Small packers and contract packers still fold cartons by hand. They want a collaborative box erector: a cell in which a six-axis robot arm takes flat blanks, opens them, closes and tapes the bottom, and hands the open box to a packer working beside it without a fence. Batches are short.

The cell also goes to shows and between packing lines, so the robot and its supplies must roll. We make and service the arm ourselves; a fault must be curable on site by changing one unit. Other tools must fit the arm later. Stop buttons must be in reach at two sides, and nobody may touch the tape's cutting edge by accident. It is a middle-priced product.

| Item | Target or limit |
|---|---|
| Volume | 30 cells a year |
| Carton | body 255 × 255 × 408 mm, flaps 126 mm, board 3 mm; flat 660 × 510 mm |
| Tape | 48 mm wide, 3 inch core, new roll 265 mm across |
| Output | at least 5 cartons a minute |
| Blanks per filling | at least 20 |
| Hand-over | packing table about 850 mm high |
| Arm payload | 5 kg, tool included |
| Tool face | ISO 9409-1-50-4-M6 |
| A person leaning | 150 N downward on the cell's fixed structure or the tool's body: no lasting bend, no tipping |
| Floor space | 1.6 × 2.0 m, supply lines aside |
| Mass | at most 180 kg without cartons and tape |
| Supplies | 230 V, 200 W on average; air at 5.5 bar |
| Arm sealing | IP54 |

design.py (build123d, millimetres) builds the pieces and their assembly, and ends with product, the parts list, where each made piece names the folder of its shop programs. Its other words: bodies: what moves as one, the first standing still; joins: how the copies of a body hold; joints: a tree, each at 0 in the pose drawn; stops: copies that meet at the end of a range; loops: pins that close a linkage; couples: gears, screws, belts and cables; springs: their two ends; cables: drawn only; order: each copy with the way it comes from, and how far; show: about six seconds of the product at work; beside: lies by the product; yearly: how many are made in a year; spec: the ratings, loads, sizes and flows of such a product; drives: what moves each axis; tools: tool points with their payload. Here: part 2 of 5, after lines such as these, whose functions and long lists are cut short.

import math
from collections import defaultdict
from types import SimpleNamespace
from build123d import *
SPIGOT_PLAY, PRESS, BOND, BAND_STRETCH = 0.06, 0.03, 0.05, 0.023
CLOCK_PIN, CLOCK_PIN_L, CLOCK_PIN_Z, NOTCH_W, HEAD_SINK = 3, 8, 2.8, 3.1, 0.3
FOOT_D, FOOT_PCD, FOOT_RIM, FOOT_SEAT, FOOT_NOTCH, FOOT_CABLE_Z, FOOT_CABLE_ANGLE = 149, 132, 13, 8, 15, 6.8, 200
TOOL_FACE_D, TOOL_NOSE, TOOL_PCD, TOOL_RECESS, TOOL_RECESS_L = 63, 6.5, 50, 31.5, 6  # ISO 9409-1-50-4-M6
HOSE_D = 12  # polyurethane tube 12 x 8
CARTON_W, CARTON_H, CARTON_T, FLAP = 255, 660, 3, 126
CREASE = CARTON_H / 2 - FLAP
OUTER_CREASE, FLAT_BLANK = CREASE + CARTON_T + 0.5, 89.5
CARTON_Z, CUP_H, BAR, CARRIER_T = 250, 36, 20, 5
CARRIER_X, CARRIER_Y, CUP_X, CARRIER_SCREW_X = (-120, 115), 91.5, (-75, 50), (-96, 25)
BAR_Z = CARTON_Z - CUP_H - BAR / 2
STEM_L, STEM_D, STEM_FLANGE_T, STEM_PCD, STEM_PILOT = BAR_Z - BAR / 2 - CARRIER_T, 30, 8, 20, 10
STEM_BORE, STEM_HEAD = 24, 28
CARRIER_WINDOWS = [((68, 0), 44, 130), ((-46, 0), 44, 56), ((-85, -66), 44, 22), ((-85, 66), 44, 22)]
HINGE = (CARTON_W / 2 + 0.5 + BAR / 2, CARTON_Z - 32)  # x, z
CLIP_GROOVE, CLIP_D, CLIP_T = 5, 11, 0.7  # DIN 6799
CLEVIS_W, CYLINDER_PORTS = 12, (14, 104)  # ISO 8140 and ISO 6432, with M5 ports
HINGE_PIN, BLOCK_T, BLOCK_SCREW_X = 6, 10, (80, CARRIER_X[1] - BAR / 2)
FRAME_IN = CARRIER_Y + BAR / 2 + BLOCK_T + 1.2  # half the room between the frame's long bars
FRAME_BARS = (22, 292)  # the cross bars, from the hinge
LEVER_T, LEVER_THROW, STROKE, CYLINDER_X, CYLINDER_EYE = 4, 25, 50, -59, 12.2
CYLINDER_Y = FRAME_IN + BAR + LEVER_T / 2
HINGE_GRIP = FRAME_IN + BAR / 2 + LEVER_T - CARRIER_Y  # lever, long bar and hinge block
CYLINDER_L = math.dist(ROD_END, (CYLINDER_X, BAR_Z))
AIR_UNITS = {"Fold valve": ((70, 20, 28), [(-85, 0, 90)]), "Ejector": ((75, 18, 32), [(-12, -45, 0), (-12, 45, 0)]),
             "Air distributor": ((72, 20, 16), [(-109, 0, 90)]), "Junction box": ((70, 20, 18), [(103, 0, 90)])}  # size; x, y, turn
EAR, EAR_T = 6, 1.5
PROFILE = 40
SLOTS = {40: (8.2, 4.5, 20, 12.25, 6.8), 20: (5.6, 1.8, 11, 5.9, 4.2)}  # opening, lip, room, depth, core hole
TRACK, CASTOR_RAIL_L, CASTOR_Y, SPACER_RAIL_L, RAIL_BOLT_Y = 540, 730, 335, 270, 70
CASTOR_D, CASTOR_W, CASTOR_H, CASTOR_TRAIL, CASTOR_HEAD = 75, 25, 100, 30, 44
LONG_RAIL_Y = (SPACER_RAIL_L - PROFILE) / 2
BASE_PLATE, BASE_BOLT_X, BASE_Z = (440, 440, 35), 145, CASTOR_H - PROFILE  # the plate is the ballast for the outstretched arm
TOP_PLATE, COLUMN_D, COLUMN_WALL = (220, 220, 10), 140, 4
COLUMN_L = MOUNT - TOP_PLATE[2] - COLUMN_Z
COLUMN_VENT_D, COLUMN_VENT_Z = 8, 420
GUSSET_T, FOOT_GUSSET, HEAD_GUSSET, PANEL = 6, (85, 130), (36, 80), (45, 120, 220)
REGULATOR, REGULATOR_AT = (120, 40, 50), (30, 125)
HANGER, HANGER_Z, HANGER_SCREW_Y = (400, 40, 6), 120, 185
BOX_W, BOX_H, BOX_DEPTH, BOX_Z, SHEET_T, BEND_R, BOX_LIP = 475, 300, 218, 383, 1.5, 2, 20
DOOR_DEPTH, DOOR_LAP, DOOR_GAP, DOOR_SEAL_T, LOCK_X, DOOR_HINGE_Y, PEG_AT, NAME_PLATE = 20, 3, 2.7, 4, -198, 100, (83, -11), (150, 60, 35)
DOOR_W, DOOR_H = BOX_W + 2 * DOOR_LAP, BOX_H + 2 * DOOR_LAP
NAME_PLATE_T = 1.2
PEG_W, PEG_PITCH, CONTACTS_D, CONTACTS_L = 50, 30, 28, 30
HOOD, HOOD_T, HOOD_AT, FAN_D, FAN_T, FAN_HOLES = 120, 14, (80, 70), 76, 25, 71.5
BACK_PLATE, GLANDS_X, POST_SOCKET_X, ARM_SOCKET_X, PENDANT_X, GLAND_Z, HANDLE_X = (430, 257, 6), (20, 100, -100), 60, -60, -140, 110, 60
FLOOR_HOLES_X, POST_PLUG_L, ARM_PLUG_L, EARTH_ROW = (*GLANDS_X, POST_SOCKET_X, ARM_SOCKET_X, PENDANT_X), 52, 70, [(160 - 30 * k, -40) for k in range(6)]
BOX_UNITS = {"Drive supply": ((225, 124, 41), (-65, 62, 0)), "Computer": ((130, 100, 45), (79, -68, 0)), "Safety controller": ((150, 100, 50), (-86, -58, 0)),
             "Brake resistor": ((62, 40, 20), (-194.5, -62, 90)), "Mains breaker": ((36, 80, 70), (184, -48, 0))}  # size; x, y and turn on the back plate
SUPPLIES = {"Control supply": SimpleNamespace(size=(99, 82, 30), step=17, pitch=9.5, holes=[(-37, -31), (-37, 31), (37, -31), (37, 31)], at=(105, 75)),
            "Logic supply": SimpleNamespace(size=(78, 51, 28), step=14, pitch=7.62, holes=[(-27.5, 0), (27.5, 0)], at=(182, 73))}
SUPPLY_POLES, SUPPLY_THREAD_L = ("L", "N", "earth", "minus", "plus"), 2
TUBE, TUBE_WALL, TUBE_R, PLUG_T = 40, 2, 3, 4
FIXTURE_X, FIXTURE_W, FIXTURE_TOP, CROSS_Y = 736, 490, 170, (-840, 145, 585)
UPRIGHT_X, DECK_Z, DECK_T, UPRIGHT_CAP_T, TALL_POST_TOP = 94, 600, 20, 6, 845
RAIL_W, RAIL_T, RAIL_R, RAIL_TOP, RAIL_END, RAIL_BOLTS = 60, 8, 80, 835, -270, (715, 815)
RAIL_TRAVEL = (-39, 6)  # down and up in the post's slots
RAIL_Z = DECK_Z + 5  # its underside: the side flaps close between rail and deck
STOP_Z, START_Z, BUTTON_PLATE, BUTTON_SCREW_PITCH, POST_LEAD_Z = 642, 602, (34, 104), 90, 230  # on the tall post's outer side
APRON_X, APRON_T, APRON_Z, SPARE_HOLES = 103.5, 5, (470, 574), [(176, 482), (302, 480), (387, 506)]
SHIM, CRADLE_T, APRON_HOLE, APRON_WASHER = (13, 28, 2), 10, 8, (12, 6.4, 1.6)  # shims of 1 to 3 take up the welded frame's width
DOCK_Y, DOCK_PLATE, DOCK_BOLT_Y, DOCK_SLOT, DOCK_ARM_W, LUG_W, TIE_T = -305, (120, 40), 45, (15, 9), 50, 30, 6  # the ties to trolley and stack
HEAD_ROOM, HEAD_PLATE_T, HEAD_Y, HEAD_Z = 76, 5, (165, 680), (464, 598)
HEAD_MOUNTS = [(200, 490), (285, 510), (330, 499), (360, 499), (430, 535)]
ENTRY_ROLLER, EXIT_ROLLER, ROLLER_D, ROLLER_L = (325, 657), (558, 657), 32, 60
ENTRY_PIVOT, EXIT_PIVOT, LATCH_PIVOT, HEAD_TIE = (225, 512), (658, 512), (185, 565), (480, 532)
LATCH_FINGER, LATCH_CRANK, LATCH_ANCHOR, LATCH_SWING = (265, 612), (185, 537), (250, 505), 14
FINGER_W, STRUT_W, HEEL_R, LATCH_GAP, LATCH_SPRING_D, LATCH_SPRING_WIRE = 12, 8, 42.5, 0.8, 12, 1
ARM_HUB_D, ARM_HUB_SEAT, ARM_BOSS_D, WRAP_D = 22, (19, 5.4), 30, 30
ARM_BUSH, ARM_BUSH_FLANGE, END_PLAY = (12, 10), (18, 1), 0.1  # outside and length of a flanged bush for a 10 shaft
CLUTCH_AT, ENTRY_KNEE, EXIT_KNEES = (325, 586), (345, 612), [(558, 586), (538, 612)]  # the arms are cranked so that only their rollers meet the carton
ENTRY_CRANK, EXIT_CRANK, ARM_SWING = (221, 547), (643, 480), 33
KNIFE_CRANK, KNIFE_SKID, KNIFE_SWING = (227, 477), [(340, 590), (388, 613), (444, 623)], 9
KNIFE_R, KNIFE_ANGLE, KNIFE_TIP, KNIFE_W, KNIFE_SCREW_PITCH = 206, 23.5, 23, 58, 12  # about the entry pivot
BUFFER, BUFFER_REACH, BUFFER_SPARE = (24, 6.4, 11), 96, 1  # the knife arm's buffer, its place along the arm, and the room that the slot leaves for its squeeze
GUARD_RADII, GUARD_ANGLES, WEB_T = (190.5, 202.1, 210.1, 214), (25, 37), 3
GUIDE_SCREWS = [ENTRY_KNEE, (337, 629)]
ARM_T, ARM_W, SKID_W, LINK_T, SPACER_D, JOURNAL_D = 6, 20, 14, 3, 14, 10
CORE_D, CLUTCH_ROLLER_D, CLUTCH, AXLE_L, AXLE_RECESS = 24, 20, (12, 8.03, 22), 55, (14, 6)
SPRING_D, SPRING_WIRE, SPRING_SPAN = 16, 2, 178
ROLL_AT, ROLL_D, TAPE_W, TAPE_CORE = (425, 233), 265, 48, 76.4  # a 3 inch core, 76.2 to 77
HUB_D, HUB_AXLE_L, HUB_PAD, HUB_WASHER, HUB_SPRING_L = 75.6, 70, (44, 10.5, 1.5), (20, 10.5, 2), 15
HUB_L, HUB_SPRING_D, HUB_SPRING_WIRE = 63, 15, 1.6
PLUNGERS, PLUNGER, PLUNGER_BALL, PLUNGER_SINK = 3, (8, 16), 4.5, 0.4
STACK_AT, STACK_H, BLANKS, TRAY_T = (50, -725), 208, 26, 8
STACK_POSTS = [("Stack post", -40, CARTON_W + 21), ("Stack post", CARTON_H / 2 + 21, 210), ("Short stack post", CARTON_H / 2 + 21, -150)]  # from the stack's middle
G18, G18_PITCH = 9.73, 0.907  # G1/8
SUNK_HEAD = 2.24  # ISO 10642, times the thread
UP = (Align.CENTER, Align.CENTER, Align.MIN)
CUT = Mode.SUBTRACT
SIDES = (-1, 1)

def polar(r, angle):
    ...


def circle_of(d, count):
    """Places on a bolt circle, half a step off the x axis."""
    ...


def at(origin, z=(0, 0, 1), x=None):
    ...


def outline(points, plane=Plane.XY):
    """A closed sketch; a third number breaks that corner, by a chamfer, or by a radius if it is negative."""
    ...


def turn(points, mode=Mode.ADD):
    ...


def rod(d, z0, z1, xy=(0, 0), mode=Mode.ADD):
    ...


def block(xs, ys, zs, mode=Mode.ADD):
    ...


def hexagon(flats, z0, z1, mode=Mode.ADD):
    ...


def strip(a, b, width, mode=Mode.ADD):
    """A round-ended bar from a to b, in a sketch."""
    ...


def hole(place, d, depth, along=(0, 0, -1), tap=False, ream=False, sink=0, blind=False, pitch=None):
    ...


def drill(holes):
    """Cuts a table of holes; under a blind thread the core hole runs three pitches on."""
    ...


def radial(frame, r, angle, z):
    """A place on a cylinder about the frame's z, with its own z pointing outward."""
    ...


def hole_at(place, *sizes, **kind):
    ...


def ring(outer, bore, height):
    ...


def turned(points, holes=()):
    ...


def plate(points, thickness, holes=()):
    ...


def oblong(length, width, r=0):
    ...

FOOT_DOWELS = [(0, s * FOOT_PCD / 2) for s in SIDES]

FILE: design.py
def strap(tube_d, width):
    """A hook-and-loop strap round a tube, with an eye for the service line at +x."""
    eye = (tube_d / 2 + HOSE_D / 2 + 2.5, 0)
    with BuildPart() as part:
        rod(tube_d + 3, -width / 2, width / 2)
        rod(HOSE_D + 4, -width / 2, width / 2, eye)
        rod(tube_d - 0.1, -width, width, mode=CUT)
        rod(HOSE_D + 1, -width, width, eye, CUT)
    return part.part


# ================= Standard parts =================
SOCKET_KEY = {3: 2.5, 4: 3, 5: 4, 6: 5, 8: 6, 10: 8}
QUARTER_TURNS = ((1, 0), (0, 1), (-1, 0), (0, -1))
NUT_SIZES = {4: (7, 3.2), 6: (10, 5.2), 8: (13, 6.8)}  # ISO 4032: flats, height


def cap_screw(d, length):  # ISO 4762
    head = {3: 5.5, 4: 7, 5: 8.5, 6: 10, 8: 13}[d] / 2
    with BuildPart() as part:
        turn([(0, -length), (d / 2, -length, 0.12 * d), (d / 2, 0), (head, 0), (head, d, 0.08 * d), (0, d)])
        hexagon(SOCKET_KEY[d], 0.45 * d, d, CUT)
    return part.part


def sunk_screw(d, length):  # ISO 10642
    with BuildPart() as part:
        turn([(0, -length), (d / 2, -length, 0.1 * d), (d / 2, (1 - SUNK_HEAD) * d / 2), (SUNK_HEAD * d / 2, 0), (0, 0)])
        hexagon(0.8 * SOCKET_KEY[d], -0.45 * d, 0, CUT)
    return part.part


def shoulder_screw(d, length, thread, thread_l, under=0.04):
    """The shoulder seats on z = 0, with the thread below it."""
    top, r = length + 0.65 * d, (d - under) / 2
    with BuildPart() as part:
        turn([(0, -thread_l), (thread / 2, -thread_l, 0.5), (thread / 2, 0), (r, 0), (r, length), (0.8 * d, length), (0.8 * d, top, 0.4), (0, top)])
        hexagon(d / 2, top - 0.4 * d, top, CUT)
    return part.part


def dowel(d, length):  # ISO 2338
    return turned([(0, 0), (d / 2, 0, 0.1 * d), (d / 2, length, 0.1 * d), (0, length)])


def headed_pin(grip):
    """The head bears on z = 0; the groove for its clip lies just past the grip."""
    r, near, far = HINGE_PIN / 2, -grip - 0.25, -grip - 0.3 - CLIP_T
    return turned([(0, far - 2), (r, far - 2, 0.6), (r, far), (CLIP_GROOVE / 2, far), (CLIP_GROOVE / 2, near), (r, near), (r, 0), (r + 2, 0), (r + 2, 2, 0.5), (0, 2)])


def make_pin_clip():
    with BuildPart() as part:
        rod(CLIP_D, 0, CLIP_T)
        rod(CLIP_GROOVE, 0, CLIP_T, mode=CUT)
        block((-CLIP_D, 0), (-2.1, 2.1), (0, CLIP_T), CUT)
    return part.part


def nut(d):
    with BuildPart() as part:
        hexagon(NUT_SIZES[d][0], 0, NUT_SIZES[d][1])
        rod(d, 0, NUT_SIZES[d][1], mode=CUT)
    return part.part


def standoff(length, stud, depth):
    with BuildPart() as part:
        hexagon(5.5, 0, length)
        rod(3, -stud, 0)
        rod(3, length - depth, length, mode=CUT)
    return part.part


def make_slot_nut():
    with BuildPart() as part:
        half = [(3.9, 1.2), (3.9, 0), (6.75, 0), (6.75, -4), (4.3, -6.4)]
        extrude(outline([*half, *((-y, z) for y, z in half[::-1])], Plane.YZ), 11, both=True)
        rod(8, -7, 2, mode=CUT)
    return part.part


def unit_ears(size):
    return [(s * (size[0] / 2 + EAR), 0) for s in SIDES]


def eared_unit(size, ports=()):
    """A bought unit on two screw ears, with a push-in port on top for each size of tube, or else a terminal ledge and cooling ribs."""
    length, width, height = size
    with BuildPart() as part:
        Box(*size, align=UP)
        Box(length + 4 * EAR, min(width, 16), EAR_T, align=UP)
        drill([hole((*p, EAR_T), 4.5, EAR_T) for p in unit_ears(size)])
        for k, tube in enumerate(ports):
            place = ((k + 0.5) * length / len(ports) - length / 2, 0)
            rod(tube + 6, height, height + 5, place)
            rod(tube + 0.2, height - tube / 2, height + 5, place, CUT)
        if not ports:
            block((-length / 2, length / 2), (-width / 2, 10 - width / 2), (height / 2, height), CUT)
            with Locations((0, 5, height)), GridLocations(10, 1, int(length / 10) - 1, 1):
                Box(3, width - 22, 2, mode=CUT)
    return part.part


def profile_points(size):
    """The outline of a square T-slot profile."""
    mouth, lip, room, depth, _ = SLOTS[size]
    half = [(mouth / 2, size / 2), (mouth / 2, size / 2 - lip), (room / 2, size / 2 - lip), (room / 2, size / 2 - lip - size / 20), (room / 2 - depth + lip + size / 20, size / 2 - depth)]
    corner = size / 2 - size / 25
    side = [(corner, size / 2), *half, *((-x, y) for x, y in half[::-1]), (-corner, size / 2)]
    return [(x * c - y * s, x * s + y * c) for c, s in QUARTER_TURNS for x, y in side]


def profile(size, length, holes=()):
    with BuildPart() as part:
        extrude(outline(profile_points(size)), length, dir=(0, 0, 1))
        rod(SLOTS[size][4], 0, length, mode=CUT)
        drill(holes)
    return part.part


CLOSED_VOIDS = [[(x * c - y * s, x * s + y * c) for x, y in ((-3.1, 4.2), (3.1, 4.2), (7.5, 8.6), (-7.5, 8.6))] for c, s in QUARTER_TURNS]


def closed_profile(length, holes):
    """A 20 profile with smooth faces."""
    with BuildPart() as part:
        with BuildSketch():
            Rectangle(BAR, BAR)
            Circle(SLOTS[BAR][4] / 2, mode=CUT)
            for void in CLOSED_VOIDS:
                Polygon(*void, align=None, mode=CUT)
        extrude(amount=length)
        drill(holes)
    return part.part


def end_threads(d, length, depth, both=True):
    return [hole((0, 0, 0), d, depth, (0, 0, 1), tap=True), hole((0, 0, length), d, depth, tap=True)][:1 + both]


def square_tube(length, holes=()):
    with BuildPart() as part:
        with BuildSketch():
            RectangleRounded(TUBE, TUBE, TUBE_R)
            RectangleRounded(TUBE - 2 * TUBE_WALL, TUBE - 2 * TUBE_WALL, TUBE_R - TUBE_WALL, mode=CUT)
        extrude(amount=length)
        drill(holes)
    return part.part


# ================= Gripper =================
STEM_OUTLINE = [(0, -4), (TOOL_RECESS / 2 - 0.02, -4, 0.5), (TOOL_RECESS / 2 - 0.02, 0), (TOOL_FACE_D / 2, 0), (TOOL_FACE_D / 2, STEM_FLANGE_T, 1), (STEM_D / 2, STEM_FLANGE_T, -4),
                (STEM_D / 2, STEM_L, 0.5), (STEM_PILOT / 2, STEM_L), (STEM_PILOT / 2, STEM_L + 3, 0.5), (0, STEM_L + 3)]
STEM_HOLES = [*(hole((*p, 0), 6.6, STEM_FLANGE_T, (0, 0, 1)) for p in circle_of(TOOL_PCD, 4)), hole((0, -TOOL_PCD / 2, 0), 5.98, STEM_FLANGE_T, (0, 0, 1), ream=True),
              *(hole((*p, STEM_L), 5, 13, tap=True, blind=True) for p in circle_of(STEM_PCD, 4)), hole((0, 0, -4), STEM_BORE, STEM_L + 4 - STEM_HEAD, (0, 0, 1), blind=True)]
CUPS = [(x, s * CARRIER_Y) for s in SIDES for x in CUP_X]
CARRIER_SCREWS = [(x, s * CARRIER_Y) for s in SIDES for x in CARRIER_SCREW_X]
AIR_PLACES = [(name, size, Pos(x, y) * Rot(0, 0, spin) * Rot(180, 0, 0)) for name, (size, places) in AIR_UNITS.items() for x, y, spin in places]
CARRIER_HOLES = [*(hole_at(place * Pos(*ear), 4, CARRIER_T, tap=True) for _, size, place in AIR_PLACES for ear in unit_ears(size)),
                 *(hole((*p, CARRIER_T), 5.5, CARRIER_T) for p in circle_of(STEM_PCD, 4))]
CUP_BAR_HOLES = [*(hole((x, 0, BAR / 2), G18, BAR, tap=True, pitch=G18_PITCH) for x in CUP_X), *(hole((x, 0, BAR / 2), 5, BAR, tap=True) for x in CARRIER_SCREW_X),
                 hole((BLOCK_SCREW_X[0], BAR / 2, 0), 5, BAR, (0, -1, 0), tap=True),
                 *(hole((x, BAR / 2, 0), 5.5, BAR, (0, -1, 0)) for x in (CARRIER_X[0] + BAR / 2, CYLINDER_X, BLOCK_SCREW_X[1]))]
CYLINDER_POST_L = CYLINDER_Y - CYLINDER_EYE / 2 - CARRIER_Y - BAR / 2
CYLINDER_POST_OUTLINE = [(0, 0), (8, 0, 0.3), (8, CYLINDER_POST_L, 0.5), (0, CYLINDER_POST_L)]
CYLINDER_POST_HOLES = [hole((0, 0, z), 5, CYLINDER_POST_L / 2, (0, 0, way), tap=True) for z, way in ((0, 1), (CYLINDER_POST_L, -1))]
EDGE_BAR_L, CROSS_BAR_L, LONG_BAR_L = 2 * CARRIER_Y - BAR, 2 * FRAME_IN, FRAME_BARS[1] + BAR
EDGE_BAR_HOLES, CROSS_BAR_HOLES = end_threads(5, EDGE_BAR_L, 14), end_threads(5, CROSS_BAR_L, 14)
LONG_BAR_HOLES = [hole((0, BAR / 2, BAR / 2), HINGE_PIN - 0.02, BAR, (0, -1, 0), ream=True), *(hole((0, BAR / 2, BAR / 2 + z), 5.3, BAR, (0, -1, 0)) for z in FRAME_BARS)]
# Hinge block and lever are drawn about the hinge
BLOCK_OUTLINE = [(-66, -24, -2), (-14, -24, -6), (9, -6, -8), (9, 9, -8), (-12, 9, -6), (-26, -4, -12), (-66, -4, -2)]
BLOCK_HOLES = [hole((0, 0, BLOCK_T), HINGE_PIN + 2, BLOCK_T, ream=True), *(hole((x - HINGE[0], BAR_Z - HINGE[1], BLOCK_T), 5.5, BLOCK_T) for x in BLOCK_SCREW_X)]
LEVER_HOLES = [hole((0, 0, LEVER_T), HINGE_PIN - 0.02, LEVER_T, ream=True), hole((LEVER_THROW, -LEVER_THROW, LEVER_T), 6.05, LEVER_T, ream=True)]


def make_gripper_stem(): return turned(STEM_OUTLINE, STEM_HOLES)
def make_cylinder_post(): return turned(CYLINDER_POST_OUTLINE, CYLINDER_POST_HOLES)
def make_edge_bar(): return closed_profile(EDGE_BAR_L, EDGE_BAR_HOLES)
def make_frame_cross_bar(): return closed_profile(CROSS_BAR_L, CROSS_BAR_HOLES)
def make_frame_long_bar(): return profile(BAR, LONG_BAR_L, LONG_BAR_HOLES)
def make_hinge_block(): return plate(BLOCK_OUTLINE, BLOCK_T, BLOCK_HOLES)
def make_hinge_bush(): return turned([(3.03, -9), (4.02, -9, 0.3), (4.02, 0), (6, 0), (6, 1), (3.03, 1)])
def make_hinge_pin(): return headed_pin(HINGE_GRIP)
def make_clevis_pin(): return headed_pin(CLEVIS_W)


def make_carrier_plate():
    with BuildPart() as part:
        with BuildSketch():
            with Locations((sum(CARRIER_X) / 2, 0)):
                RectangleRounded(CARRIER_X[1] - CARRIER_X[0], 2 * CARRIER_Y + BAR, 3)
            for place, *size in CARRIER_WINDOWS:
                with Locations(place):
                    RectangleRounded(*size, 8, mode=CUT)
            for places, d in ((CUPS, 17), (CARRIER_SCREWS, 5.5), ([(0, 0)], STEM_PILOT + 0.2)):
                with Locations(*places):
                    Circle(d / 2, mode=CUT)
            with Locations(*((x, y + math.copysign(BAR / 2, y)) for x, y in CUPS)):  # the fittings' holes open to the edge
                Rectangle(17, BAR, mode=CUT)
        extrude(amount=CARRIER_T)
        drill(CARRIER_HOLES)
    return part.part


def make_cup_bar():
    with BuildPart() as part:
        block(CARRIER_X, (-BAR / 2, BAR / 2), (-BAR / 2, BAR / 2))
        drill(CUP_BAR_HOLES)
    return part.part


def make_fold_lever():
    with BuildPart() as part:
        with BuildSketch():
            strip((0, 0), (0, FRAME_BARS[0]), 18)
            strip((0, 0), (LEVER_THROW, -LEVER_THROW), 13)
            with Locations((0, FRAME_BARS[0])):
                Circle(2.75, mode=CUT)
        extrude(amount=LEVER_T)
        drill(LEVER_HOLES)
    return part.part


def make_cylinder_barrel():
    """ISO 6432, 16 x 50, about its rear pivot."""
    with BuildPart() as part:
        turn([(0, 8), (10, 8, 1), (10, 20), (8.65, 20), (8.65, 98), (10, 98), (10, 110), (8, 110), (8, 127, 1), (3.05, 127), (3.05, 46.1 + STROKE), (8, 46.1 + STROKE), (8, 36), (0, 36)])
        Cylinder(8, 12, rotation=(90, 0, 0))
        block((-7, 7), (-6, 6), (0, 9))
        drill([hole((0, 6, 0), 6.05, 12, (0, -1, 0)), *(hole((10, 0, z), 5, 5.5, (-1, 0, 0)) for z in CYLINDER_PORTS)])
        rod(2, *CYLINDER_PORTS, (5.3, 0), CUT)  # from each port to its chamber
    return part.part


def make_cylinder_fitting():
    with BuildPart() as part:
        rod(5, -3.5, 0)
        hexagon(8, 0, 5)
        rod(7.8, 5, 14)
        rod(2.5, -3.5, 4, mode=CUT)
        rod(4.2, 4, 14, mode=CUT)
    return part.part


def make_cylinder_rod():
    """Piston, rod and clevis, drawn fully out."""
    pin = CYLINDER_L
    with BuildPart() as part:
        rod(15.9, 36 + STROKE, 46 + STROKE)
        rod(6, 40 + STROKE, pin - 30)
        hexagon(10, pin - 39, pin - 36)
        block((-6, 6), (-CLEVIS_W / 2, CLEVIS_W / 2), (pin - 36, pin + 7))
        block((-6, 6), (-LEVER_T / 2 - 0.2, LEVER_T / 2 + 0.2), (pin - 24, pin + 7), CUT)
        drill([hole((0, CLEVIS_W / 2, pin), 6.03, CLEVIS_W, (0, -1, 0))])  # 6 H9
    return part.part


def make_reed_switch():
    """About its sensing point, which lies under the band, 6 from its nose."""
    with BuildPart() as part:
        rod(19.5, -4, 4)
        block((8, 14), (-3, 3), (-16, 6))
        rod(17.3, -16, 6, mode=CUT)
    return part.part


def make_cup_fitting():
    with BuildPart() as part:
        rod(G18, -7.5, 0)
        hexagon(14, 0, 5)
        rod(8, 5, 12)
        rod(4, -8, 12, mode=CUT)
    return part.part


def make_suction_cup():
    return turned([(4, 5), (7, 5), (7, 12), (18.4, 19, -1.5), (11.5, 26, -1), (20, CUP_H), (18.6, CUP_H), (9.5, 26, -1), (15.8, 19.3), (6, 13.5), (4, 13.5)])


def make_push_in_elbow():
    with BuildPart() as part:
        rod(G18, -6, 0)
        hexagon(13, 0, 7)
        rod(11, 7, 22)
        with Locations(Plane.YZ.shift_origin((0, 0, 15))):
            Cylinder(5.2, 7, align=UP)
            Cylinder(3.1, 7, align=UP, mode=CUT)
        rod(5, -6, 16, mode=CUT)
    return part.part


def make_carton():
    """One of the carton's four walls with its top flap, about the middle of its inner face; its height runs along y."""
    half = CARTON_W / 2 - CARTON_T
    with BuildPart() as part:
        block((0, CARTON_T), (-CREASE, CREASE), (-half, half))
        block((0, CARTON_T), (-CARTON_H / 2, -CREASE), (1 - half, half - 1))
        for end in SIDES:  # creases
            block((CARTON_T / 2, CARTON_T), (end * (CREASE - 3.5), end * (CREASE - 0.5)), (-half, half), CUT)
    return part.part


def make_carton_side():
    """A wall whose flap closes over the others."""
    wall, half = make_carton(), CARTON_W / 2 - CARTON_T - 1
    with BuildPart() as part:
        add(wall)
        block((0, CARTON_T), (CREASE, OUTER_CREASE), (-half, half))
    return part.part


def make_carton_flap():
    half = CARTON_W / 2 - CARTON_T - 1
    with BuildPart() as part:
        block((0, CARTON_T), (0, half), (-half, half))
    return part.part


# ================= Trolley and pedestal =================
LONG_RAIL_L = TRACK - PROFILE
LONG_RAIL_HOLES = end_threads(8, LONG_RAIL_L, 24)
SPACER_RAIL_HOLES = [*(hole((PROFILE / 2, 0, SPACER_RAIL_L / 2 + s * LONG_RAIL_Y), 8.5, PROFILE, (-1, 0, 0)) for s in SIDES),
                     *(hole((0, PROFILE / 2, SPACER_RAIL_L / 2 + s * RAIL_BOLT_Y), 8.5, PROFILE, (0, -1, 0)) for s in SIDES)]
BASE_BOLTS = [(x * BASE_BOLT_X, y * LONG_RAIL_Y) for x in SIDES for y in SIDES]
BASE_PLATE_HOLES = [hole((*p, BASE_PLATE[2]), 9, BASE_PLATE[2]) for p in [*BASE_BOLTS, (0, 0)]]
TOP_PLATE_HOLES = [*(hole((*p, TOP_PLATE[2]), 8, TOP_PLATE[2], tap=True) for p in circle_of(FOOT_PCD, 4)), *(hole((*p, TOP_PLATE[2]), 7.98, TOP_PLATE[2], ream=True) for p in FOOT_DOWELS)]
HANGER_HOLES = [hole((s * HANGER_SCREW_Y, 0, HANGER[2]), 6, HANGER[2], tap=True) for s in SIDES]
COLUMN_HOLES = [hole((0, -COLUMN_D / 2, COLUMN_VENT_Z), COLUMN_VENT_D, COLUMN_WALL + 0.5, (0, 1, 0))]
REGULATOR_PLACE = Pos(REGULATOR_AT[0], -REGULATOR_AT[1]) * Rot(0, 0, 90) * Rot(180, 0, 0)
PANEL_HOLES = [hole_at(REGULATOR_PLACE * Pos(*p), 4, GUSSET_T, tap=True) for p in unit_ears(REGULATOR)]


def gusset(foot, height):
    return plate([(0, 0, 8), (foot, 0), (foot, 8), (8, height), (0, height)], GUSSET_T)


def make_castor_rail(): return profile(PROFILE, CASTOR_RAIL_L)
def make_spacer_rail(): return profile(PROFILE, SPACER_RAIL_L, SPACER_RAIL_HOLES)
def make_long_rail(): return profile(PROFILE, LONG_RAIL_L, LONG_RAIL_HOLES)
def make_base_plate(): return plate(oblong(*BASE_PLATE[:2], 8), BASE_PLATE[2], BASE_PLATE_HOLES)
def make_top_plate(): return plate(oblong(*TOP_PLATE[:2], 5), TOP_PLATE[2], TOP_PLATE_HOLES)
def make_column(): return turned([(COLUMN_D / 2 - COLUMN_WALL, 0), (COLUMN_D / 2, 0), (COLUMN_D / 2, COLUMN_L), (COLUMN_D / 2 - COLUMN_WALL, COLUMN_L)], COLUMN_HOLES)
def make_foot_gusset(): return gusset(*FOOT_GUSSET)
def make_head_gusset(): return gusset(*HEAD_GUSSET)
def make_air_panel(): return plate([(0, 0, 8), (0, -PANEL[2]), (PANEL[1], -PANEL[2], -4), (PANEL[0] - 8, 0)], GUSSET_T, PANEL_HOLES)
def make_hanger(): return plate(oblong(*HANGER[:2], 3), HANGER[2], HANGER_HOLES)


def make_rail_cap():
    with BuildPart() as part:
        extrude(outline(oblong(PROFILE, PROFILE, 3)), 3)
        rod(SLOTS[PROFILE][4] - 0.2, -10, 0)
        for z in (-8, -5):  # ribs, drawn crushed; free they are 0.4 over the hole
            rod(SLOTS[PROFILE][4] + 0.06, z, z + 1)
    return part.part


def make_castor_head():
    return turned([(0, -10), (8.5, -10), (8.5, -7.9), (6, -7.9), (6, -5), (CASTOR_HEAD / 2, -5), (CASTOR_HEAD / 2, 0, -2.5), (4, 0), (4, 11.5, 0.5), (0, 11.5)])


def make_castor_fork():
    axle, hub = CASTOR_D / 2 - CASTOR_H, CASTOR_W + 4
    with BuildPart() as part:
        rod(CASTOR_HEAD, -7.7, -5.1)
        block((0, 62), (-hub / 2 - 2.5, hub / 2 + 2.5), (-16, -13.5))
        for side in SIDES:
            leg = [(-14, -5.1), (14, -5.1), (22, -13.5), (62, -13.5), (62, -22), (CASTOR_TRAIL + 12, axle - 10, -8), (CASTOR_TRAIL - 12, axle - 10, -8)]
            extrude(outline(leg, Plane.XZ.offset(side * (hub + 2.5) / 2)), 1.25, both=True)
        with Locations(Location((CASTOR_TRAIL, 0, axle), (90, 0, 0))):
            Cylinder(6.8, hub + 11)
            Cylinder(6.8, hub, mode=CUT)
            Cylinder(4, hub)
        rod(12.2, -8, -5, mode=CUT)
    return part.part


def make_castor_pedal():
    with BuildPart() as part:
        extrude(outline([(62, -11), (76, -13, -6), (92, -52, -3), (80, -58, -3), (70, -32), (62, -22)], Plane.XZ), CASTOR_W / 2 + 5, both=True)
    return part.part


def make_castor_wheel():
    half = [(4.1, CASTOR_W / 2 + 1.8), (9, CASTOR_W / 2 + 1.8), (9, 6), (26, 6), (28, CASTOR_W / 2), (CASTOR_D / 2, CASTOR_W / 2, -5)]
    return turned([*half, *((p[0], -p[1], *p[2:]) for p in half[::-1])])


# ================= Controller; x is across, y up and z from the back wall toward the door =================
SHELL_H = BOX_H - 2 * SHEET_T
HANGER_SCREWS = [(x * HANGER_SCREW_Y, y * HANGER_Z) for x in SIDES for y in SIDES]
HOOD_PLACES = [at((s * BOX_W / 2, *HOOD_AT), (s, 0, 0), (0, 0, 1)) for s in SIDES]
FAN_SCREWS = [(s * FAN_HOLES / 2, s * FAN_HOLES / 2) for s in SIDES]
SHELL_HOLES = [*(hole((*p, SHEET_T), 7, SHEET_T) for p in HANGER_SCREWS), *(hole_at(p, FAN_D, SHEET_T) for p in HOOD_PLACES),
               *(hole_at(p * Pos(*s), 4.5, SHEET_T) for p in HOOD_PLACES for s in FAN_SCREWS)]
PEG_SCREWS = [(s * PEG_AT[0] + k * PEG_PITCH / 2, PEG_AT[1]) for s in SIDES for k in SIDES]
DOOR_HOLES = [hole((LOCK_X, 0, 0), 19.2, SHEET_T), *(hole((*p, 0), 4.5, SHEET_T) for p in PEG_SCREWS)]
EARTH_STUD = (-200, 0)
UNIT_PLACES = {name: Pos(x, y) * Rot(0, 0, spin) for name, (_, (x, y, spin)) in BOX_UNITS.items()} | {name: Pos(*unit.at) * Rot(0, 0, -90) for name, unit in SUPPLIES.items()}
EAR_SCREWS = [UNIT_PLACES[name] * Pos(*ear) for name, (size, _) in BOX_UNITS.items() for ear in unit_ears(size)]
SUPPLY_SCREWS = [UNIT_PLACES[name] * Pos(*p) * Rot(180, 0, 0) for name, unit in SUPPLIES.items() for p in unit.holes]
BACK_PLATE_HOLES = [*(hole_at(place * Pos(0, 0, BACK_PLATE[2]), 4, BACK_PLATE[2], tap=True) for place in [Pos(*EARTH_STUD), *EAR_SCREWS]),
                    *(hole_at(place, 3.4, BACK_PLATE[2], sink=SUNK_HEAD * 3) for place in SUPPLY_SCREWS)]
PEG_SECTION = [(-4, 0), (4, 0), (4, 15), (9, 15), (9, 18), (-4, 18)]
PEG_HOLES = [hole((s * PEG_PITCH / 2, 0, 0), 4, 8, (0, 0, 1), tap=True, blind=True) for s in SIDES]


def make_cabinet_shell():
    with BuildPart() as part:
        with BuildSketch(Plane.XZ):
            with Locations((0, BOX_DEPTH / 2)):
                RectangleRounded(BOX_W, BOX_DEPTH, BEND_R + SHEET_T)
                RectangleRounded(BOX_W - 2 * SHEET_T, BOX_DEPTH - 2 * SHEET_T, BEND_R, mode=CUT)
            with Locations((0, BOX_DEPTH)):
                Rectangle(BOX_W - 2 * BOX_LIP, 4 * SHEET_T, mode=CUT)
        extrude(amount=SHELL_H / 2, both=True)
        drill(SHELL_HOLES)
    return part.part


def make_cabinet_door():
    bend = BEND_R + SHEET_T
    with BuildPart() as part:
        for plane, width, length in ((Plane.XZ, DOOR_W, DOOR_H), (Plane.YZ, DOOR_H, DOOR_W)):
            inner = width / 2 - SHEET_T
            half = [(width / 2, 0, -bend), (width / 2, -DOOR_DEPTH), (inner, -DOOR_DEPTH), (inner, -SHEET_T, -BEND_R)]
            extrude(outline([*half, *((-p[0], *p[1:]) for p in half[::-1])], plane), length / 2 - bend - 1, both=True)
        drill(DOOR_HOLES)
    return part.part


def make_door_seal():
    with BuildPart() as part:
        with BuildSketch():
            RectangleRounded(BOX_W - 12, BOX_H - 12, 4)
            RectangleRounded(BOX_W - 32, BOX_H - 32, 4, mode=CUT)
        extrude(amount=DOOR_SEAL_T)
    return part.part


LID_LIP_W, LID_RELIEF = BOX_W - 2 * BOX_LIP, (1.5, 5)  # the seam closes the bend's reliefs


def cabinet_lid(holes):
    """Floor or roof, with a lip for the door's seal between those of the shell."""
    front, bend = -BOX_DEPTH / 2, BEND_R + SHEET_T
    with BuildPart() as part:
        with BuildSketch():
            RectangleRounded(BOX_W, BOX_DEPTH, bend)
            with Locations((0, front)):
                Rectangle(LID_LIP_W + 2 * LID_RELIEF[0], 2 * LID_RELIEF[1], mode=CUT)
        extrude(amount=SHEET_T)
        root = front + LID_RELIEF[1]
        extrude(outline([(root, 0), (front, 0, -bend), (front, BOX_LIP), (front + SHEET_T, BOX_LIP), (front + SHEET_T, SHEET_T, -BEND_R), (root, SHEET_T)], Plane.YZ), LID_LIP_W / 2, both=True)
        drill([hole((x, y, SHEET_T), d, SHEET_T) for x, y, d in holes])
    return part.part


def make_cable_gland():  # M20
    with BuildPart() as part:
        turn([(0, -25), (11.5, -25, -4), (11.5, 0), (10, 0), (10, 8, 0.8), (0, 8)])
        hexagon(24, -4, 0)
        hexagon(24, -17, -9)
        rod(12.2, -25, 8, mode=CUT)
    return part.part


def supply_terminal(unit, pole):
    length, width, height = unit.size
    return (length - unit.step) / 2, 3 - width / 2 + (SUPPLY_POLES.index(pole) + 0.5) * unit.pitch, height - 10.5


def enclosed_supply(unit):
    (length, width, height), screws = unit.size, [supply_terminal(unit, pole) for pole in SUPPLY_POLES]
    with BuildPart() as part:
        block((-length / 2, length / 2 - unit.step), (-width / 2, width / 2), (0, height))
        Box(length, width, SUPPLY_THREAD_L, align=UP)
        for x, y, z in screws:
            block((x - unit.step / 2, length / 2 - 2), (y - unit.pitch / 2, y + unit.pitch / 2), (0, z - 2.5))
            rod(0.7 * unit.pitch, z - 2.5, z, (x, y))
        with Locations((-unit.step / 2, 0, height)), GridLocations(8, 8, (length - unit.step) // 10, width // 10):  # vents
            Cylinder(2.5, 2, mode=CUT)
        drill([hole((*p, 0), 3, SUPPLY_THREAD_L + 1, (0, 0, 1)) for p in unit.holes])
    return part.part


def make_gland_nut():
    with BuildPart() as part:
        hexagon(26, 0, 6)
        rod(20, 0, 6, mode=CUT)
    return part.part


def make_cabinet_roof(): return cabinet_lid([(s * HANDLE_X, 0, 4.5) for s in SIDES])

def make_cabinet_floor(): return cabinet_lid([(x, BOX_DEPTH / 2 - GLAND_Z, 20.5) for x in FLOOR_HOLES_X])
def make_back_plate(): return plate(oblong(*BACK_PLATE[:2], 4), BACK_PLATE[2], [*BACK_PLATE_HOLES, *(hole((*p, BACK_PLATE[2]), 7, BACK_PLATE[2]) for p in HANGER_SCREWS)])
def make_name_plate(): return plate(oblong(*NAME_PLATE[:2], 3), NAME_PLATE_T)
def make_pendant_socket(): return turned([(0, -4), (8, -4), (8, -16), (11, -16, 0.8), (11, -3), (13.5, -3), (13.5, 0), (10, 0), (10, 10, 0.8), (0, 10)])
def make_arm_socket(): return turned([(0, -6), (9, -6), (9, -19), (11.5, -19, 0.8), (11.5, -4), (13.5, -4), (13.5, 0), (10, 0), (10, 10, 0.8), (0, 10)])  # M23
def make_arm_plug(): return turned([(4, -ARM_PLUG_L), (11, -ARM_PLUG_L, 3), (11, -30), (14, -30, 1), (14, -9, 1), (11.5, -9), (11.5, -19), (0, -19), (0, -40), (4, -40)])
def make_post_socket(): return turned([(0, -6), (4.6, -6), (4.6, -14), (6, -14, 0.5), (6, -4), (13.5, -4), (13.5, 0), (10, 0), (10, 10, 0.8), (0, 10)])  # M12
def make_post_plug(): return turned([(4, -POST_PLUG_L), (8, -POST_PLUG_L, 2), (8, -26), (10, -26, 1), (10, -7, 1), (6, -7), (6, -14), (0, -14), (0, -32), (4, -32)])
def make_foot_bush(): return turned([(3.9, -8), (5.17, -8), (5.17, 0), (6.3, 0), (5, 14), (3.9, 14)])
def make_stop_button(): return turned([(0, -12), (11, -12), (11, 0), (15, 0), (15, 8, 1), (10, 8), (10, 18), (20, 18), (20, 30, -6), (0, 30)])
def make_start_button(): return turned([(0, -12), (11, -12), (11, 0), (15, 0), (15, 8, 1), (11.5, 8), (11.5, 7), (0, 7)])
def button_contacts(): return turned([(0, -CONTACTS_L), (CONTACTS_D / 2, -CONTACTS_L, 2), (CONTACTS_D / 2, -SHEET_T), (11, -SHEET_T), (11, -13), (0, -13)])
def make_lock_body(): return turned([(6.05, -22), (9.5, -22), (9.5, 0), (13, 0), (13, 4, 2), (8.05, 4), (8.05, 1), (6.05, 1)])
def make_earth_stud(): return turned([(0, 0), (2.75, 0), (2.75, 0.8), (2, 0.8), (2, 8, 0.4), (0, 8)])
def make_earth_washer(): return ring(8, 4.3, 0.5)
def make_lock_nut(): return ring(26, 19, 4)


def make_pendant_peg():
    with BuildPart() as part:
        extrude(outline(PEG_SECTION, Plane.YZ), PEG_W / 2, both=True)
        drill(PEG_HOLES)
    return part.part


def make_earth_lug():
    with BuildPart() as part:
        rod(8, 0, 0.8)
        block((0, 14), (-2.5, 2.5), (0, 0.8))
        block((7, 14), (-2.5, 2.5), (0, 4.5))
        rod(4.3, 0, 0.8, mode=CUT)
    return part.part


def make_lock_plug():
    with BuildPart() as part:
        turn([(0, -24.5), (6, -24.5), (6, 1.05), (8, 1.05), (8, 4), (0, 4)])
        block((-1, 1), (-5, 5), (0, 4), CUT)
    return part.part


def make_lock_cam():
    """Cranked; its ramps draw the door onto the seal."""
    lip = -2 * SHEET_T - DOOR_GAP
    with BuildPart() as part:
        block((-17, 9), (-9, 9), (-26.5, -24.5))
        block((-17, -15), (-9, 9), (-26.5, lip - 1.5))
        extrude(outline([(-10, lip - 3), (10, lip - 3), (10, lip - 2.4), (2, lip), (-2, lip), (-10, lip - 2.4)], Plane.YZ.offset(-30)), 15, dir=(1, 0, 0))
        turn([(6, -24.5), (7.5, -24.5), (7.5, -22.1), (6, -22.1)])
    return part.part


def hinge_half(side):
    """Half of a weld-on hinge; the pin is tight in the lower one."""
    with BuildPart() as part:
        span = sorted((0.02 * side, 25 * side))
        rod(9, *span)
        block((-5 - DOOR_LAP * (side < 0), -2), (-2 * side, -14 * side), span)
        rod(4.95 if side < 0 else 5.1, *span, mode=CUT)
    return part.part


def make_door_pin(): return turned([(0, -20), (2.5, -20, 0.6), (2.5, 25.2), (4.5, 25.2), (4.5, 28, -2), (0, 28)])


def make_filter_hood():
    with BuildPart() as part:
        extrude(outline(oblong(HOOD, HOOD, 5)), HOOD_T)
        with Locations((0, 0, HOOD_T)), GridLocations(1, 10, 1, 10):
            Box(HOOD - 16, 5, 6, mode=CUT)  # louvres
        rod(FAN_D, 0, HOOD_T - 2.5, mode=CUT)
        drill([hole((*p, 0), 4, 10, (0, 0, 1)) for p in FAN_SCREWS])
    return part.part


def make_fan():
    with BuildPart() as part:
        extrude(outline(oblong(80, 80, 4)), FAN_T)
        rod(FAN_D, 0, FAN_T, mode=CUT)
        rod(32, 0, FAN_T)
        with Locations((0, 0, FAN_T / 2)), PolarLocations(27, 7):
            Box(23, 14, 1.2, rotation=(40, 0, 0))
        drill([hole((*p, FAN_T), 4.5, FAN_T) for p in FAN_SCREWS])
    return part.part


def make_handle():
    with BuildPart() as part:
        half = [(HANDLE_X - 5, 36, -10), (HANDLE_X + 14, 0), (HANDLE_X - 10, 0), (HANDLE_X - 16, 24, -6)]
        extrude(outline([*half, *((-p[0], *p[1:]) for p in half[::-1])], Plane.XZ), 10, both=True)
        drill([hole((s * HANDLE_X, 0, 0), 4, 10, (0, 0, 1)) for s in SIDES])
    return part.part


# ================= Fixture =================
SIDE_TUBE_L, CROSS_TUBE_L, LEG_L = CROSS_Y[2] - CROSS_Y[0] + TUBE, FIXTURE_W - 2 * TUBE, FIXTURE_TOP - TUBE - PLUG_T
UPRIGHT_L, TALL_POST_L = DECK_Z - DECK_T - UPRIGHT_CAP_T - FIXTURE_TOP, TALL_POST_TOP - FIXTURE_TOP - PLUG_T
VENT = [hole((0, TUBE / 2, 30), 4, TUBE_WALL, (0, -1, 0))]
POST_SLOTS = {1: 6.6, -1: 10.2}  # the rail's bolts pass one wall and their sleeves the other
BUTTON_HOLE = CONTACTS_D + 1
BUTTONS = at((TUBE / 2, 0, (STOP_Z + START_Z) / 2 - FIXTURE_TOP), (1, 0, 0), (0, 1, 0))
BUTTON_PLACES, BUTTON_SCREWS = ([(0, s * pitch / 2) for s in SIDES] for pitch in (STOP_Z - START_Z, BUTTON_SCREW_PITCH))
POST_LEAD = at((0, TUBE / 2, POST_LEAD_Z - FIXTURE_TOP), (0, 1, 0))
TALL_POST_HOLES = [hole_at(POST_LEAD, 10, TUBE_WALL), *(hole_at(BUTTONS * Pos(*p), 4, TUBE_WALL, tap=True) for p in BUTTON_SCREWS)]
# The trolley's own stop stands on a post with a docking plate as its foot
STOP_POST_Z, STOP_PLATE, STOP_SCREWS = CASTOR_H + PROFILE + TIE_T, (34, 64), [(0, s * 25) for s in SIDES]
STOP_POST_L = STOP_Z + 50 - STOP_POST_Z
STOP_FACE = at((TUBE / 2, 0, STOP_Z - STOP_POST_Z), (1, 0, 0), (0, 1, 0))
STOP_LEAD = at((0, TUBE / 2, 60), (0, 1, 0))
STOP_POST_HOLES = [hole_at(STOP_LEAD, 10, TUBE_WALL), hole_at(STOP_FACE, BUTTON_HOLE, TUBE_WALL + 1), *(hole_at(STOP_FACE * Pos(*p), 4, TUBE_WALL, tap=True) for p in STOP_SCREWS)]
RAIL_Y = CROSS_Y[0] + TUBE / 2
RAIL_HOLES = [hole((0, RAIL_T, z - RAIL_Z), 6.6, RAIL_T, (0, -1, 0), sink=SUNK_HEAD * 6) for z in RAIL_BOLTS]
INNER, OUTER = HEAD_ROOM / 2, HEAD_ROOM / 2 + HEAD_PLATE_T
ARM_OUT, ARM_IN = INNER - 0.5, INNER - 0.5 - ARM_T  # the arms' faces, from the middle
SPACERS = [ENTRY_PIVOT, EXIT_PIVOT, LATCH_PIVOT, HEAD_TIE]
STANDOFF_L = APRON_X - OUTER - SHIM[2]
STANDOFF_OUTLINE = [(0, 0), (SPACER_D / 2, 0, 0.5), (SPACER_D / 2, STANDOFF_L, 0.5), (0, STANDOFF_L)]
STANDOFF_HOLES = [hole((0, 0, 0), 5, 14, (0, 0, 1), tap=True, blind=True), hole((0, 0, STANDOFF_L), 6, 15, tap=True, blind=True)]
SPACER_OUTLINE = [(0, 0), (JOURNAL_D / 2, 0, 0.3), (JOURNAL_D / 2, HEAD_ROOM, 0.3), (0, HEAD_ROOM)]  # ground shafting 10 h6
SPACER_HOLES = [hole((0, 0, 0), 6, 15, (0, 0, 1), tap=True, blind=True), hole((0, 0, HEAD_ROOM), 6, 15, tap=True, blind=True)]
# Each arm is pressed on a hub with a bush at either end; entry arm and knife arm share a shaft, and have half its length each
ARM_HUB_END = ARM_IN + ARM_HUB_SEAT[1]
ARM_HUBS = {"Short arm hub": ARM_HUB_END - ARM_BUSH_FLANGE[1] - END_PLAY, "Long arm hub": 2 * ARM_HUB_END}
ROLLER_OUTLINE = [(4.05, 0), (CORE_D / 2, 0, 1), (CORE_D / 2, ROLLER_L, 1), (4.05, ROLLER_L)]
CLUTCH_ROLLER_OUTLINE = [(CLUTCH[0] / 2 - 0.01, 0), (CLUTCH_ROLLER_D / 2, 0, 0.5), (CLUTCH_ROLLER_D / 2, ROLLER_L, 0.5), (CLUTCH[0] / 2 - 0.01, ROLLER_L)]
TYRE_BORE, WRAP_L = CORE_D - 1, HEAD_ROOM - 2 * ARM_T - 1.5
WRAP_OUTLINE = [(ARM_HUB_D / 2 + 0.1, 0, 0.3), (WRAP_D / 2, 0, 1), (WRAP_D / 2, WRAP_L, 1), (ARM_HUB_D / 2 + 0.1, WRAP_L, 0.3)]
HUB_SEAT, HUB_COLLAR = HUB_AXLE_L - HUB_PAD[2] - HUB_WASHER[2] - HUB_SPRING_L, INNER - HUB_PAD[2] - TAPE_W / 2
HUB_RECESS = (HUB_WASHER[0] + 1, HUB_L - HUB_SEAT)
HUB_OUTLINE = [(5.05, 0), (HUB_PAD[0] / 2, 0, 0.5), (HUB_PAD[0] / 2, 4), (HUB_D / 2 + 5, 4, 0.5), (HUB_D / 2 + 5, HUB_COLLAR), (HUB_D / 2, HUB_COLLAR), (HUB_D / 2, HUB_L, 1), (5.05, HUB_L)]
PLUNGER_SEATS = [radial(Location(), HUB_D / 2, 90 + k * 360 / PLUNGERS, HUB_COLLAR + TAPE_W / 2) for k in range(PLUNGERS)]
PLUNGER_HOLES = [hole_at(seat, PLUNGER[0], PLUNGER[1] + 2.5, tap=True, blind=True) for seat in PLUNGER_SEATS]
LINK_POST_L, POST_NECK, HOOK_GROOVE = 20, HEAD_PLATE_T + LINK_T + 1.1, (15.5, 18.5)
LINK_POST_OUTLINE = [(3.1, 0), (JOURNAL_D / 2, 0, 0.3), (JOURNAL_D / 2, POST_NECK), (SPACER_D / 2, POST_NECK), (SPACER_D / 2, LINK_POST_L, 0.3), (3.1, LINK_POST_L)]
LINK_L = math.dist(ENTRY_CRANK, EXIT_CRANK)
RETURN_ANCHOR, KNIFE_ANCHOR = (EXIT_CRANK[0] - SPRING_SPAN, EXIT_CRANK[1]), (KNIFE_CRANK[0] + SPRING_SPAN, KNIFE_CRANK[1])
SPRING_L = SPRING_SPAN - SPACER_D  # from post to post; the hooks, 12 inside, lie in the posts' grooves and are left off
LATCH_SPRING_L = math.dist(LATCH_CRANK, LATCH_ANCHOR) - SPACER_D


def about(point, pivot=ENTRY_PIVOT):
    return point[0] - pivot[0], point[1] - pivot[1]


KNIFE = Rot(0, 0, KNIFE_ANGLE) * Pos(KNIFE_R, 0)  # the blade points along y, the way it moves
KNIFE_SCREWS = [tuple((KNIFE * Pos(0, s * KNIFE_SCREW_PITCH / 2)).position)[:2] for s in SIDES]
KNIFE_LIMB = Rot(0, 0, math.degrees(math.atan2(*about(KNIFE_SKID[0])[::-1])))
BUFFER_AT = tuple((Pos(*ENTRY_PIVOT) * KNIFE_LIMB * Pos(BUFFER_REACH, (SKID_W + BUFFER[0]) / 2)).position)[:2]
GUARD_SCREWS = [polar(sum(GUARD_RADII[:2]) / 2, angle) for angle in (GUARD_ANGLES[0] + 2, GUARD_ANGLES[1] - 2)]
GUARD_HOLES, GUIDE_HOLES = ([hole(p, 3.2, 13, (0, 0, 1), blind=True) for p in places] for places in (GUARD_SCREWS, map(about, GUIDE_SCREWS)))


def arm_holes(pivot, *tapped):
    return [hole((0, 0, ARM_T), ARM_HUB_SEAT[0], ARM_T, ream=True), *(hole((*about(p, pivot), ARM_T), 6, ARM_T, tap=True) for p in tapped)]


def sunk_hole(place, along):
    return hole(place, 4.4, ARM_T, along, sink=SUNK_HEAD * 4 + 2 * HEAD_SINK)


ENTRY_ARM_HOLES = [*arm_holes(ENTRY_PIVOT, ENTRY_ROLLER, CLUTCH_AT, ENTRY_CRANK), *(sunk_hole(h.at, (0, 0, 1)) for h in GUARD_HOLES + GUIDE_HOLES)]
EXIT_ARM_HOLES = arm_holes(EXIT_PIVOT, EXIT_ROLLER, EXIT_CRANK)
LATCH_HOLES = arm_holes(LATCH_PIVOT, LATCH_CRANK)
KNIFE_ARM_HOLES = [*arm_holes(ENTRY_PIVOT, KNIFE_CRANK), *(sunk_hole((*p, ARM_T), (0, 0, -1)) for p in KNIFE_SCREWS)]


def arm_hub_outline(name):
    bore, seat, length = ARM_BUSH[0] / 2, (ARM_HUB_SEAT[0] + 2 * PRESS) / 2, ARM_HUBS[name]
    return [(bore, 0), (seat, 0, 0.4), (seat, ARM_HUB_SEAT[1]), (ARM_HUB_D / 2, ARM_HUB_SEAT[1]), (ARM_HUB_D / 2, length, 0.5), (bore, length)]


def make_arm_bush():
    bore, seat, (flange, t) = JOURNAL_D / 2 + 0.03, (ARM_BUSH[0] + PRESS) / 2, ARM_BUSH_FLANGE
    return turned([(bore, t - ARM_BUSH[1]), (seat, t - ARM_BUSH[1], 0.4), (seat, 0), (flange / 2, 0), (flange / 2, t), (bore, t)])


def head_arm(holes, *limbs, heel=False):
    """An arm of the tape head, about its pivot; each limb is a width and the points that it runs through."""
    with BuildPart() as part:
        with BuildSketch():
            if heel:  # the latch's strut stands on it, and rides on its rim while the arm is down
                Circle(HEEL_R)
                Polygon((0, 0), (-2 * HEEL_R, 0), polar(2 * HEEL_R, 180 + ARM_SWING), align=None, mode=Mode.INTERSECT)
            Circle(ARM_BOSS_D / 2)
            for width, *points in limbs:
                for a, b in zip(points, points[1:]):
                    strip(a, b, width)
        extrude(amount=ARM_T)
        drill(holes)
    return part.part


def make_entry_arm():
    return head_arm(ENTRY_ARM_HOLES, (ARM_W, *map(about, (ENTRY_PIVOT, CLUTCH_AT, ENTRY_KNEE, ENTRY_ROLLER))), (ARM_W - 4, (0, 0), about(ENTRY_CRANK)), (SKID_W, about(CLUTCH_AT), *GUARD_SCREWS), heel=True)


def make_guard_latch():
    """A push on guard or rollers goes up the strut and through its pivot, so it cannot free itself; the carton runs over the finger first and swings the strut off the heel"""
    foot = (0, ENTRY_PIVOT[1] - LATCH_PIVOT[1] + LATCH_GAP + STRUT_W / 2)
    return head_arm(LATCH_HOLES, (FINGER_W, (0, 0), about(LATCH_FINGER, LATCH_PIVOT)), (SKID_W, (0, 0), about(LATCH_CRANK, LATCH_PIVOT)), (STRUT_W, (0, 0), foot))


def make_exit_arm():
    return head_arm(EXIT_ARM_HOLES, (ARM_W, *(about(p, EXIT_PIVOT) for p in (EXIT_PIVOT, *EXIT_KNEES, EXIT_ROLLER))), (ARM_W - 4, (0, 0), about(EXIT_CRANK, EXIT_PIVOT)))


def make_knife_arm():
    """The carton's bottom holds the skid down; its tail frees the skid's end 50 past the blade, while the exit roller still holds both rollers down."""
    return head_arm(KNIFE_ARM_HOLES, (SKID_W, (0, 0), *map(about, KNIFE_SKID)), (ARM_W - 4, (0, 0), about(KNIFE_CRANK)), (SKID_W, KNIFE_SCREWS[0], tuple((KNIFE * Pos(0, KNIFE_TIP - 2)).position)[:2]))


def recess(size, end):
    return [hole((0, 0, end), *size, blind=True)]


def grooved(points, root, spans):
    with BuildPart() as part:
        turn(points)
        for z0, z1 in spans:
            turn([(root / 2, z0), (root, z0), (root, z1), (root / 2, z1)], CUT)
    return part.part


def make_side_tube(): return square_tube(SIDE_TUBE_L)
def make_cross_tube(): return square_tube(CROSS_TUBE_L, VENT)
def make_leg(): return square_tube(LEG_L)
def make_upright(): return square_tube(UPRIGHT_L)
def make_head_standoff(): return turned(STANDOFF_OUTLINE, STANDOFF_HOLES)
def make_short_arm_hub(): return turned(arm_hub_outline("Short arm hub"))
def make_long_arm_hub(): return turned(arm_hub_outline("Long arm hub"))
def make_head_spacer(): return turned(SPACER_OUTLINE, SPACER_HOLES)
def make_roller(): return turned(ROLLER_OUTLINE, recess(AXLE_RECESS, ROLLER_L))
def make_roller_tyre(): return ring(ROLLER_D, TYRE_BORE, ROLLER_L - 2)
def make_one_way_roller(): return turned(CLUTCH_ROLLER_OUTLINE, recess(AXLE_RECESS, ROLLER_L))  # knurled
def make_wrap_roller(): return turned(WRAP_OUTLINE)
def make_roll_hub(): return turned(HUB_OUTLINE, recess(HUB_RECESS, HUB_L) + PLUNGER_HOLES)
def make_hub_spring(): return ring(HUB_SPRING_D, HUB_SPRING_D - 2 * HUB_SPRING_WIRE, HUB_SPRING_L)
def make_tape_roll(): return ring(ROLL_D, TAPE_CORE, TAPE_W)
def make_hub_brake_pad(): return ring(*HUB_PAD)
def make_link_post(): return grooved(LINK_POST_OUTLINE, JOURNAL_D, [HOOK_GROOVE])
def make_crush_sleeve(): return ring(10, 6.4, TUBE - TUBE_WALL)


UPRIGHT_CAP_HOLES = [hole((0, 0, UPRIGHT_CAP_T), 6, UPRIGHT_CAP_T, tap=True)]


def make_upright_cap(): return plate(oblong(TUBE, TUBE, TUBE_R), UPRIGHT_CAP_T, UPRIGHT_CAP_HOLES)
def make_return_spring(): return ring(SPRING_D, SPRING_D - 2 * SPRING_WIRE, SPRING_L)
def make_latch_spring(): return ring(LATCH_SPRING_D, LATCH_SPRING_D - 2 * LATCH_SPRING_WIRE, LATCH_SPRING_L)


def make_ball_plunger():
    d, length = PLUNGER
    with BuildPart() as part:
        turn([(0, -length), (d / 2, -length, 0.8), (d / 2, 0, 0.8), (0, 0)])
        rod(PLUNGER_BALL + 0.05, -PLUNGER_BALL, 0, mode=CUT)
        block((-d, d), (-0.6, 0.6), (-1.2, 0), CUT)
    return part.part


def make_plunger_ball():
    with BuildPart() as part:
        Sphere(PLUNGER_BALL / 2)
    return part.part


def make_head_shim():
    """A horseshoe with a tab; it hangs on its screw"""
    width, tab, thickness = SHIM
    with BuildPart() as part:
        with BuildSketch():
            strip((0, 0), (0, tab), width)
            strip((0, 0), (0, -width), APRON_WASHER[1], CUT)
        extrude(amount=thickness)
    return part.part


def make_head_cradle():
    seat = SPACER_D / 2
    half = [(seat + 9, -seat - 8), (seat + 9, 6), (seat + 5, 6), (seat + 1, -2), (seat + 1, -seat)]
    return plate([*half, *((-y, z) for y, z in half[::-1])], CRADLE_T)


SIDE_TUBE_FACE, DOCK_X = FIXTURE_X - FIXTURE_W / 2, (TRACK + PROFILE) / 2
DOCK_ARM_L, LUG_REACH = SIDE_TUBE_FACE + TUBE - 2 * TUBE_R - DOCK_X - TIE_T, SIDE_TUBE_FACE - STACK_AT[0] - STACK_POSTS[1][1]


def make_docking_arm(): return plate(oblong(DOCK_ARM_L, DOCK_ARM_W), TIE_T)


def make_docking_plate():
    """Its slots take up the floor's unevenness"""
    with BuildPart() as part:
        with BuildSketch():
            RectangleRounded(*DOCK_PLATE, 4)
            with Locations(*((s * DOCK_BOLT_Y, 0) for s in SIDES)):
                SlotOverall(*DOCK_SLOT, rotation=90, mode=CUT)
        extrude(amount=TIE_T)
    return part.part


def make_stack_lug():
    half = LUG_W / 2
    return plate([(-half, -half, -4), (LUG_REACH, -half), (LUG_REACH, half), (-half, half, -4)], TIE_T, [hole((0, 0, TIE_T), 9, TIE_T)])


def make_tall_post():
    tube = square_tube(TALL_POST_L, TALL_POST_HOLES)
    with BuildPart() as part:
        add(tube)
        for side, width in POST_SLOTS.items():
            with BuildSketch(Plane.XZ):
                for z in RAIL_BOLTS:
                    strip(*((0, z - FIXTURE_TOP + end) for end in RAIL_TRAVEL), width)
            extrude(amount=-side * TUBE, mode=CUT)
        drill([hole_at(BUTTONS * Pos(*p), BUTTON_HOLE, TUBE_WALL + 1) for p in BUTTON_PLACES])
    return part.part


def make_button_plate():
    return plate(oblong(*BUTTON_PLATE, 3), SHEET_T, [hole((*p, SHEET_T), d, SHEET_T) for places, d in ((BUTTON_PLACES, 22.4), (BUTTON_SCREWS, 4.5)) for p in places])


def make_stop_post(): return square_tube(STOP_POST_L, STOP_POST_HOLES)
def make_stop_plate(): return plate(oblong(*STOP_PLATE, 3), SHEET_T, [hole((0, 0, SHEET_T), 22.4, SHEET_T), *(hole((*p, SHEET_T), 4.5, SHEET_T) for p in STOP_SCREWS)])


def make_apron():
    y0, y1 = CROSS_Y[1] + TUBE / 2, CROSS_Y[2] - TUBE / 2
    points = [about(p, ENTRY_PIVOT) for p in ((y0, APRON_Z[0]), (y1, APRON_Z[0]), (y1, APRON_Z[1]), (y0, APRON_Z[1]))]
    return plate(points, APRON_T, [hole((*about(p, ENTRY_PIVOT), APRON_T), d, APRON_T) for places, d in ((HEAD_MOUNTS, APRON_HOLE), (SPARE_HOLES, 6.6)) for p in places])


def head_plate_holes(side, *anchors):
    return [*(hole((*about(p), HEAD_PLATE_T), 6, HEAD_PLATE_T, tap=True) for p in anchors),
            *(hole((*about(p), HEAD_PLATE_T * (side < 0)), 5.5, HEAD_PLATE_T, (0, 0, side), sink=SUNK_HEAD * 5 + 2 * HEAD_SINK) for p in HEAD_MOUNTS)]


HEAD_PLATE_HOLES, ROLL_PLATE_HOLES = head_plate_holes(1, KNIFE_ANCHOR, BUFFER_AT), head_plate_holes(-1, RETURN_ANCHOR, LATCH_ANCHOR)
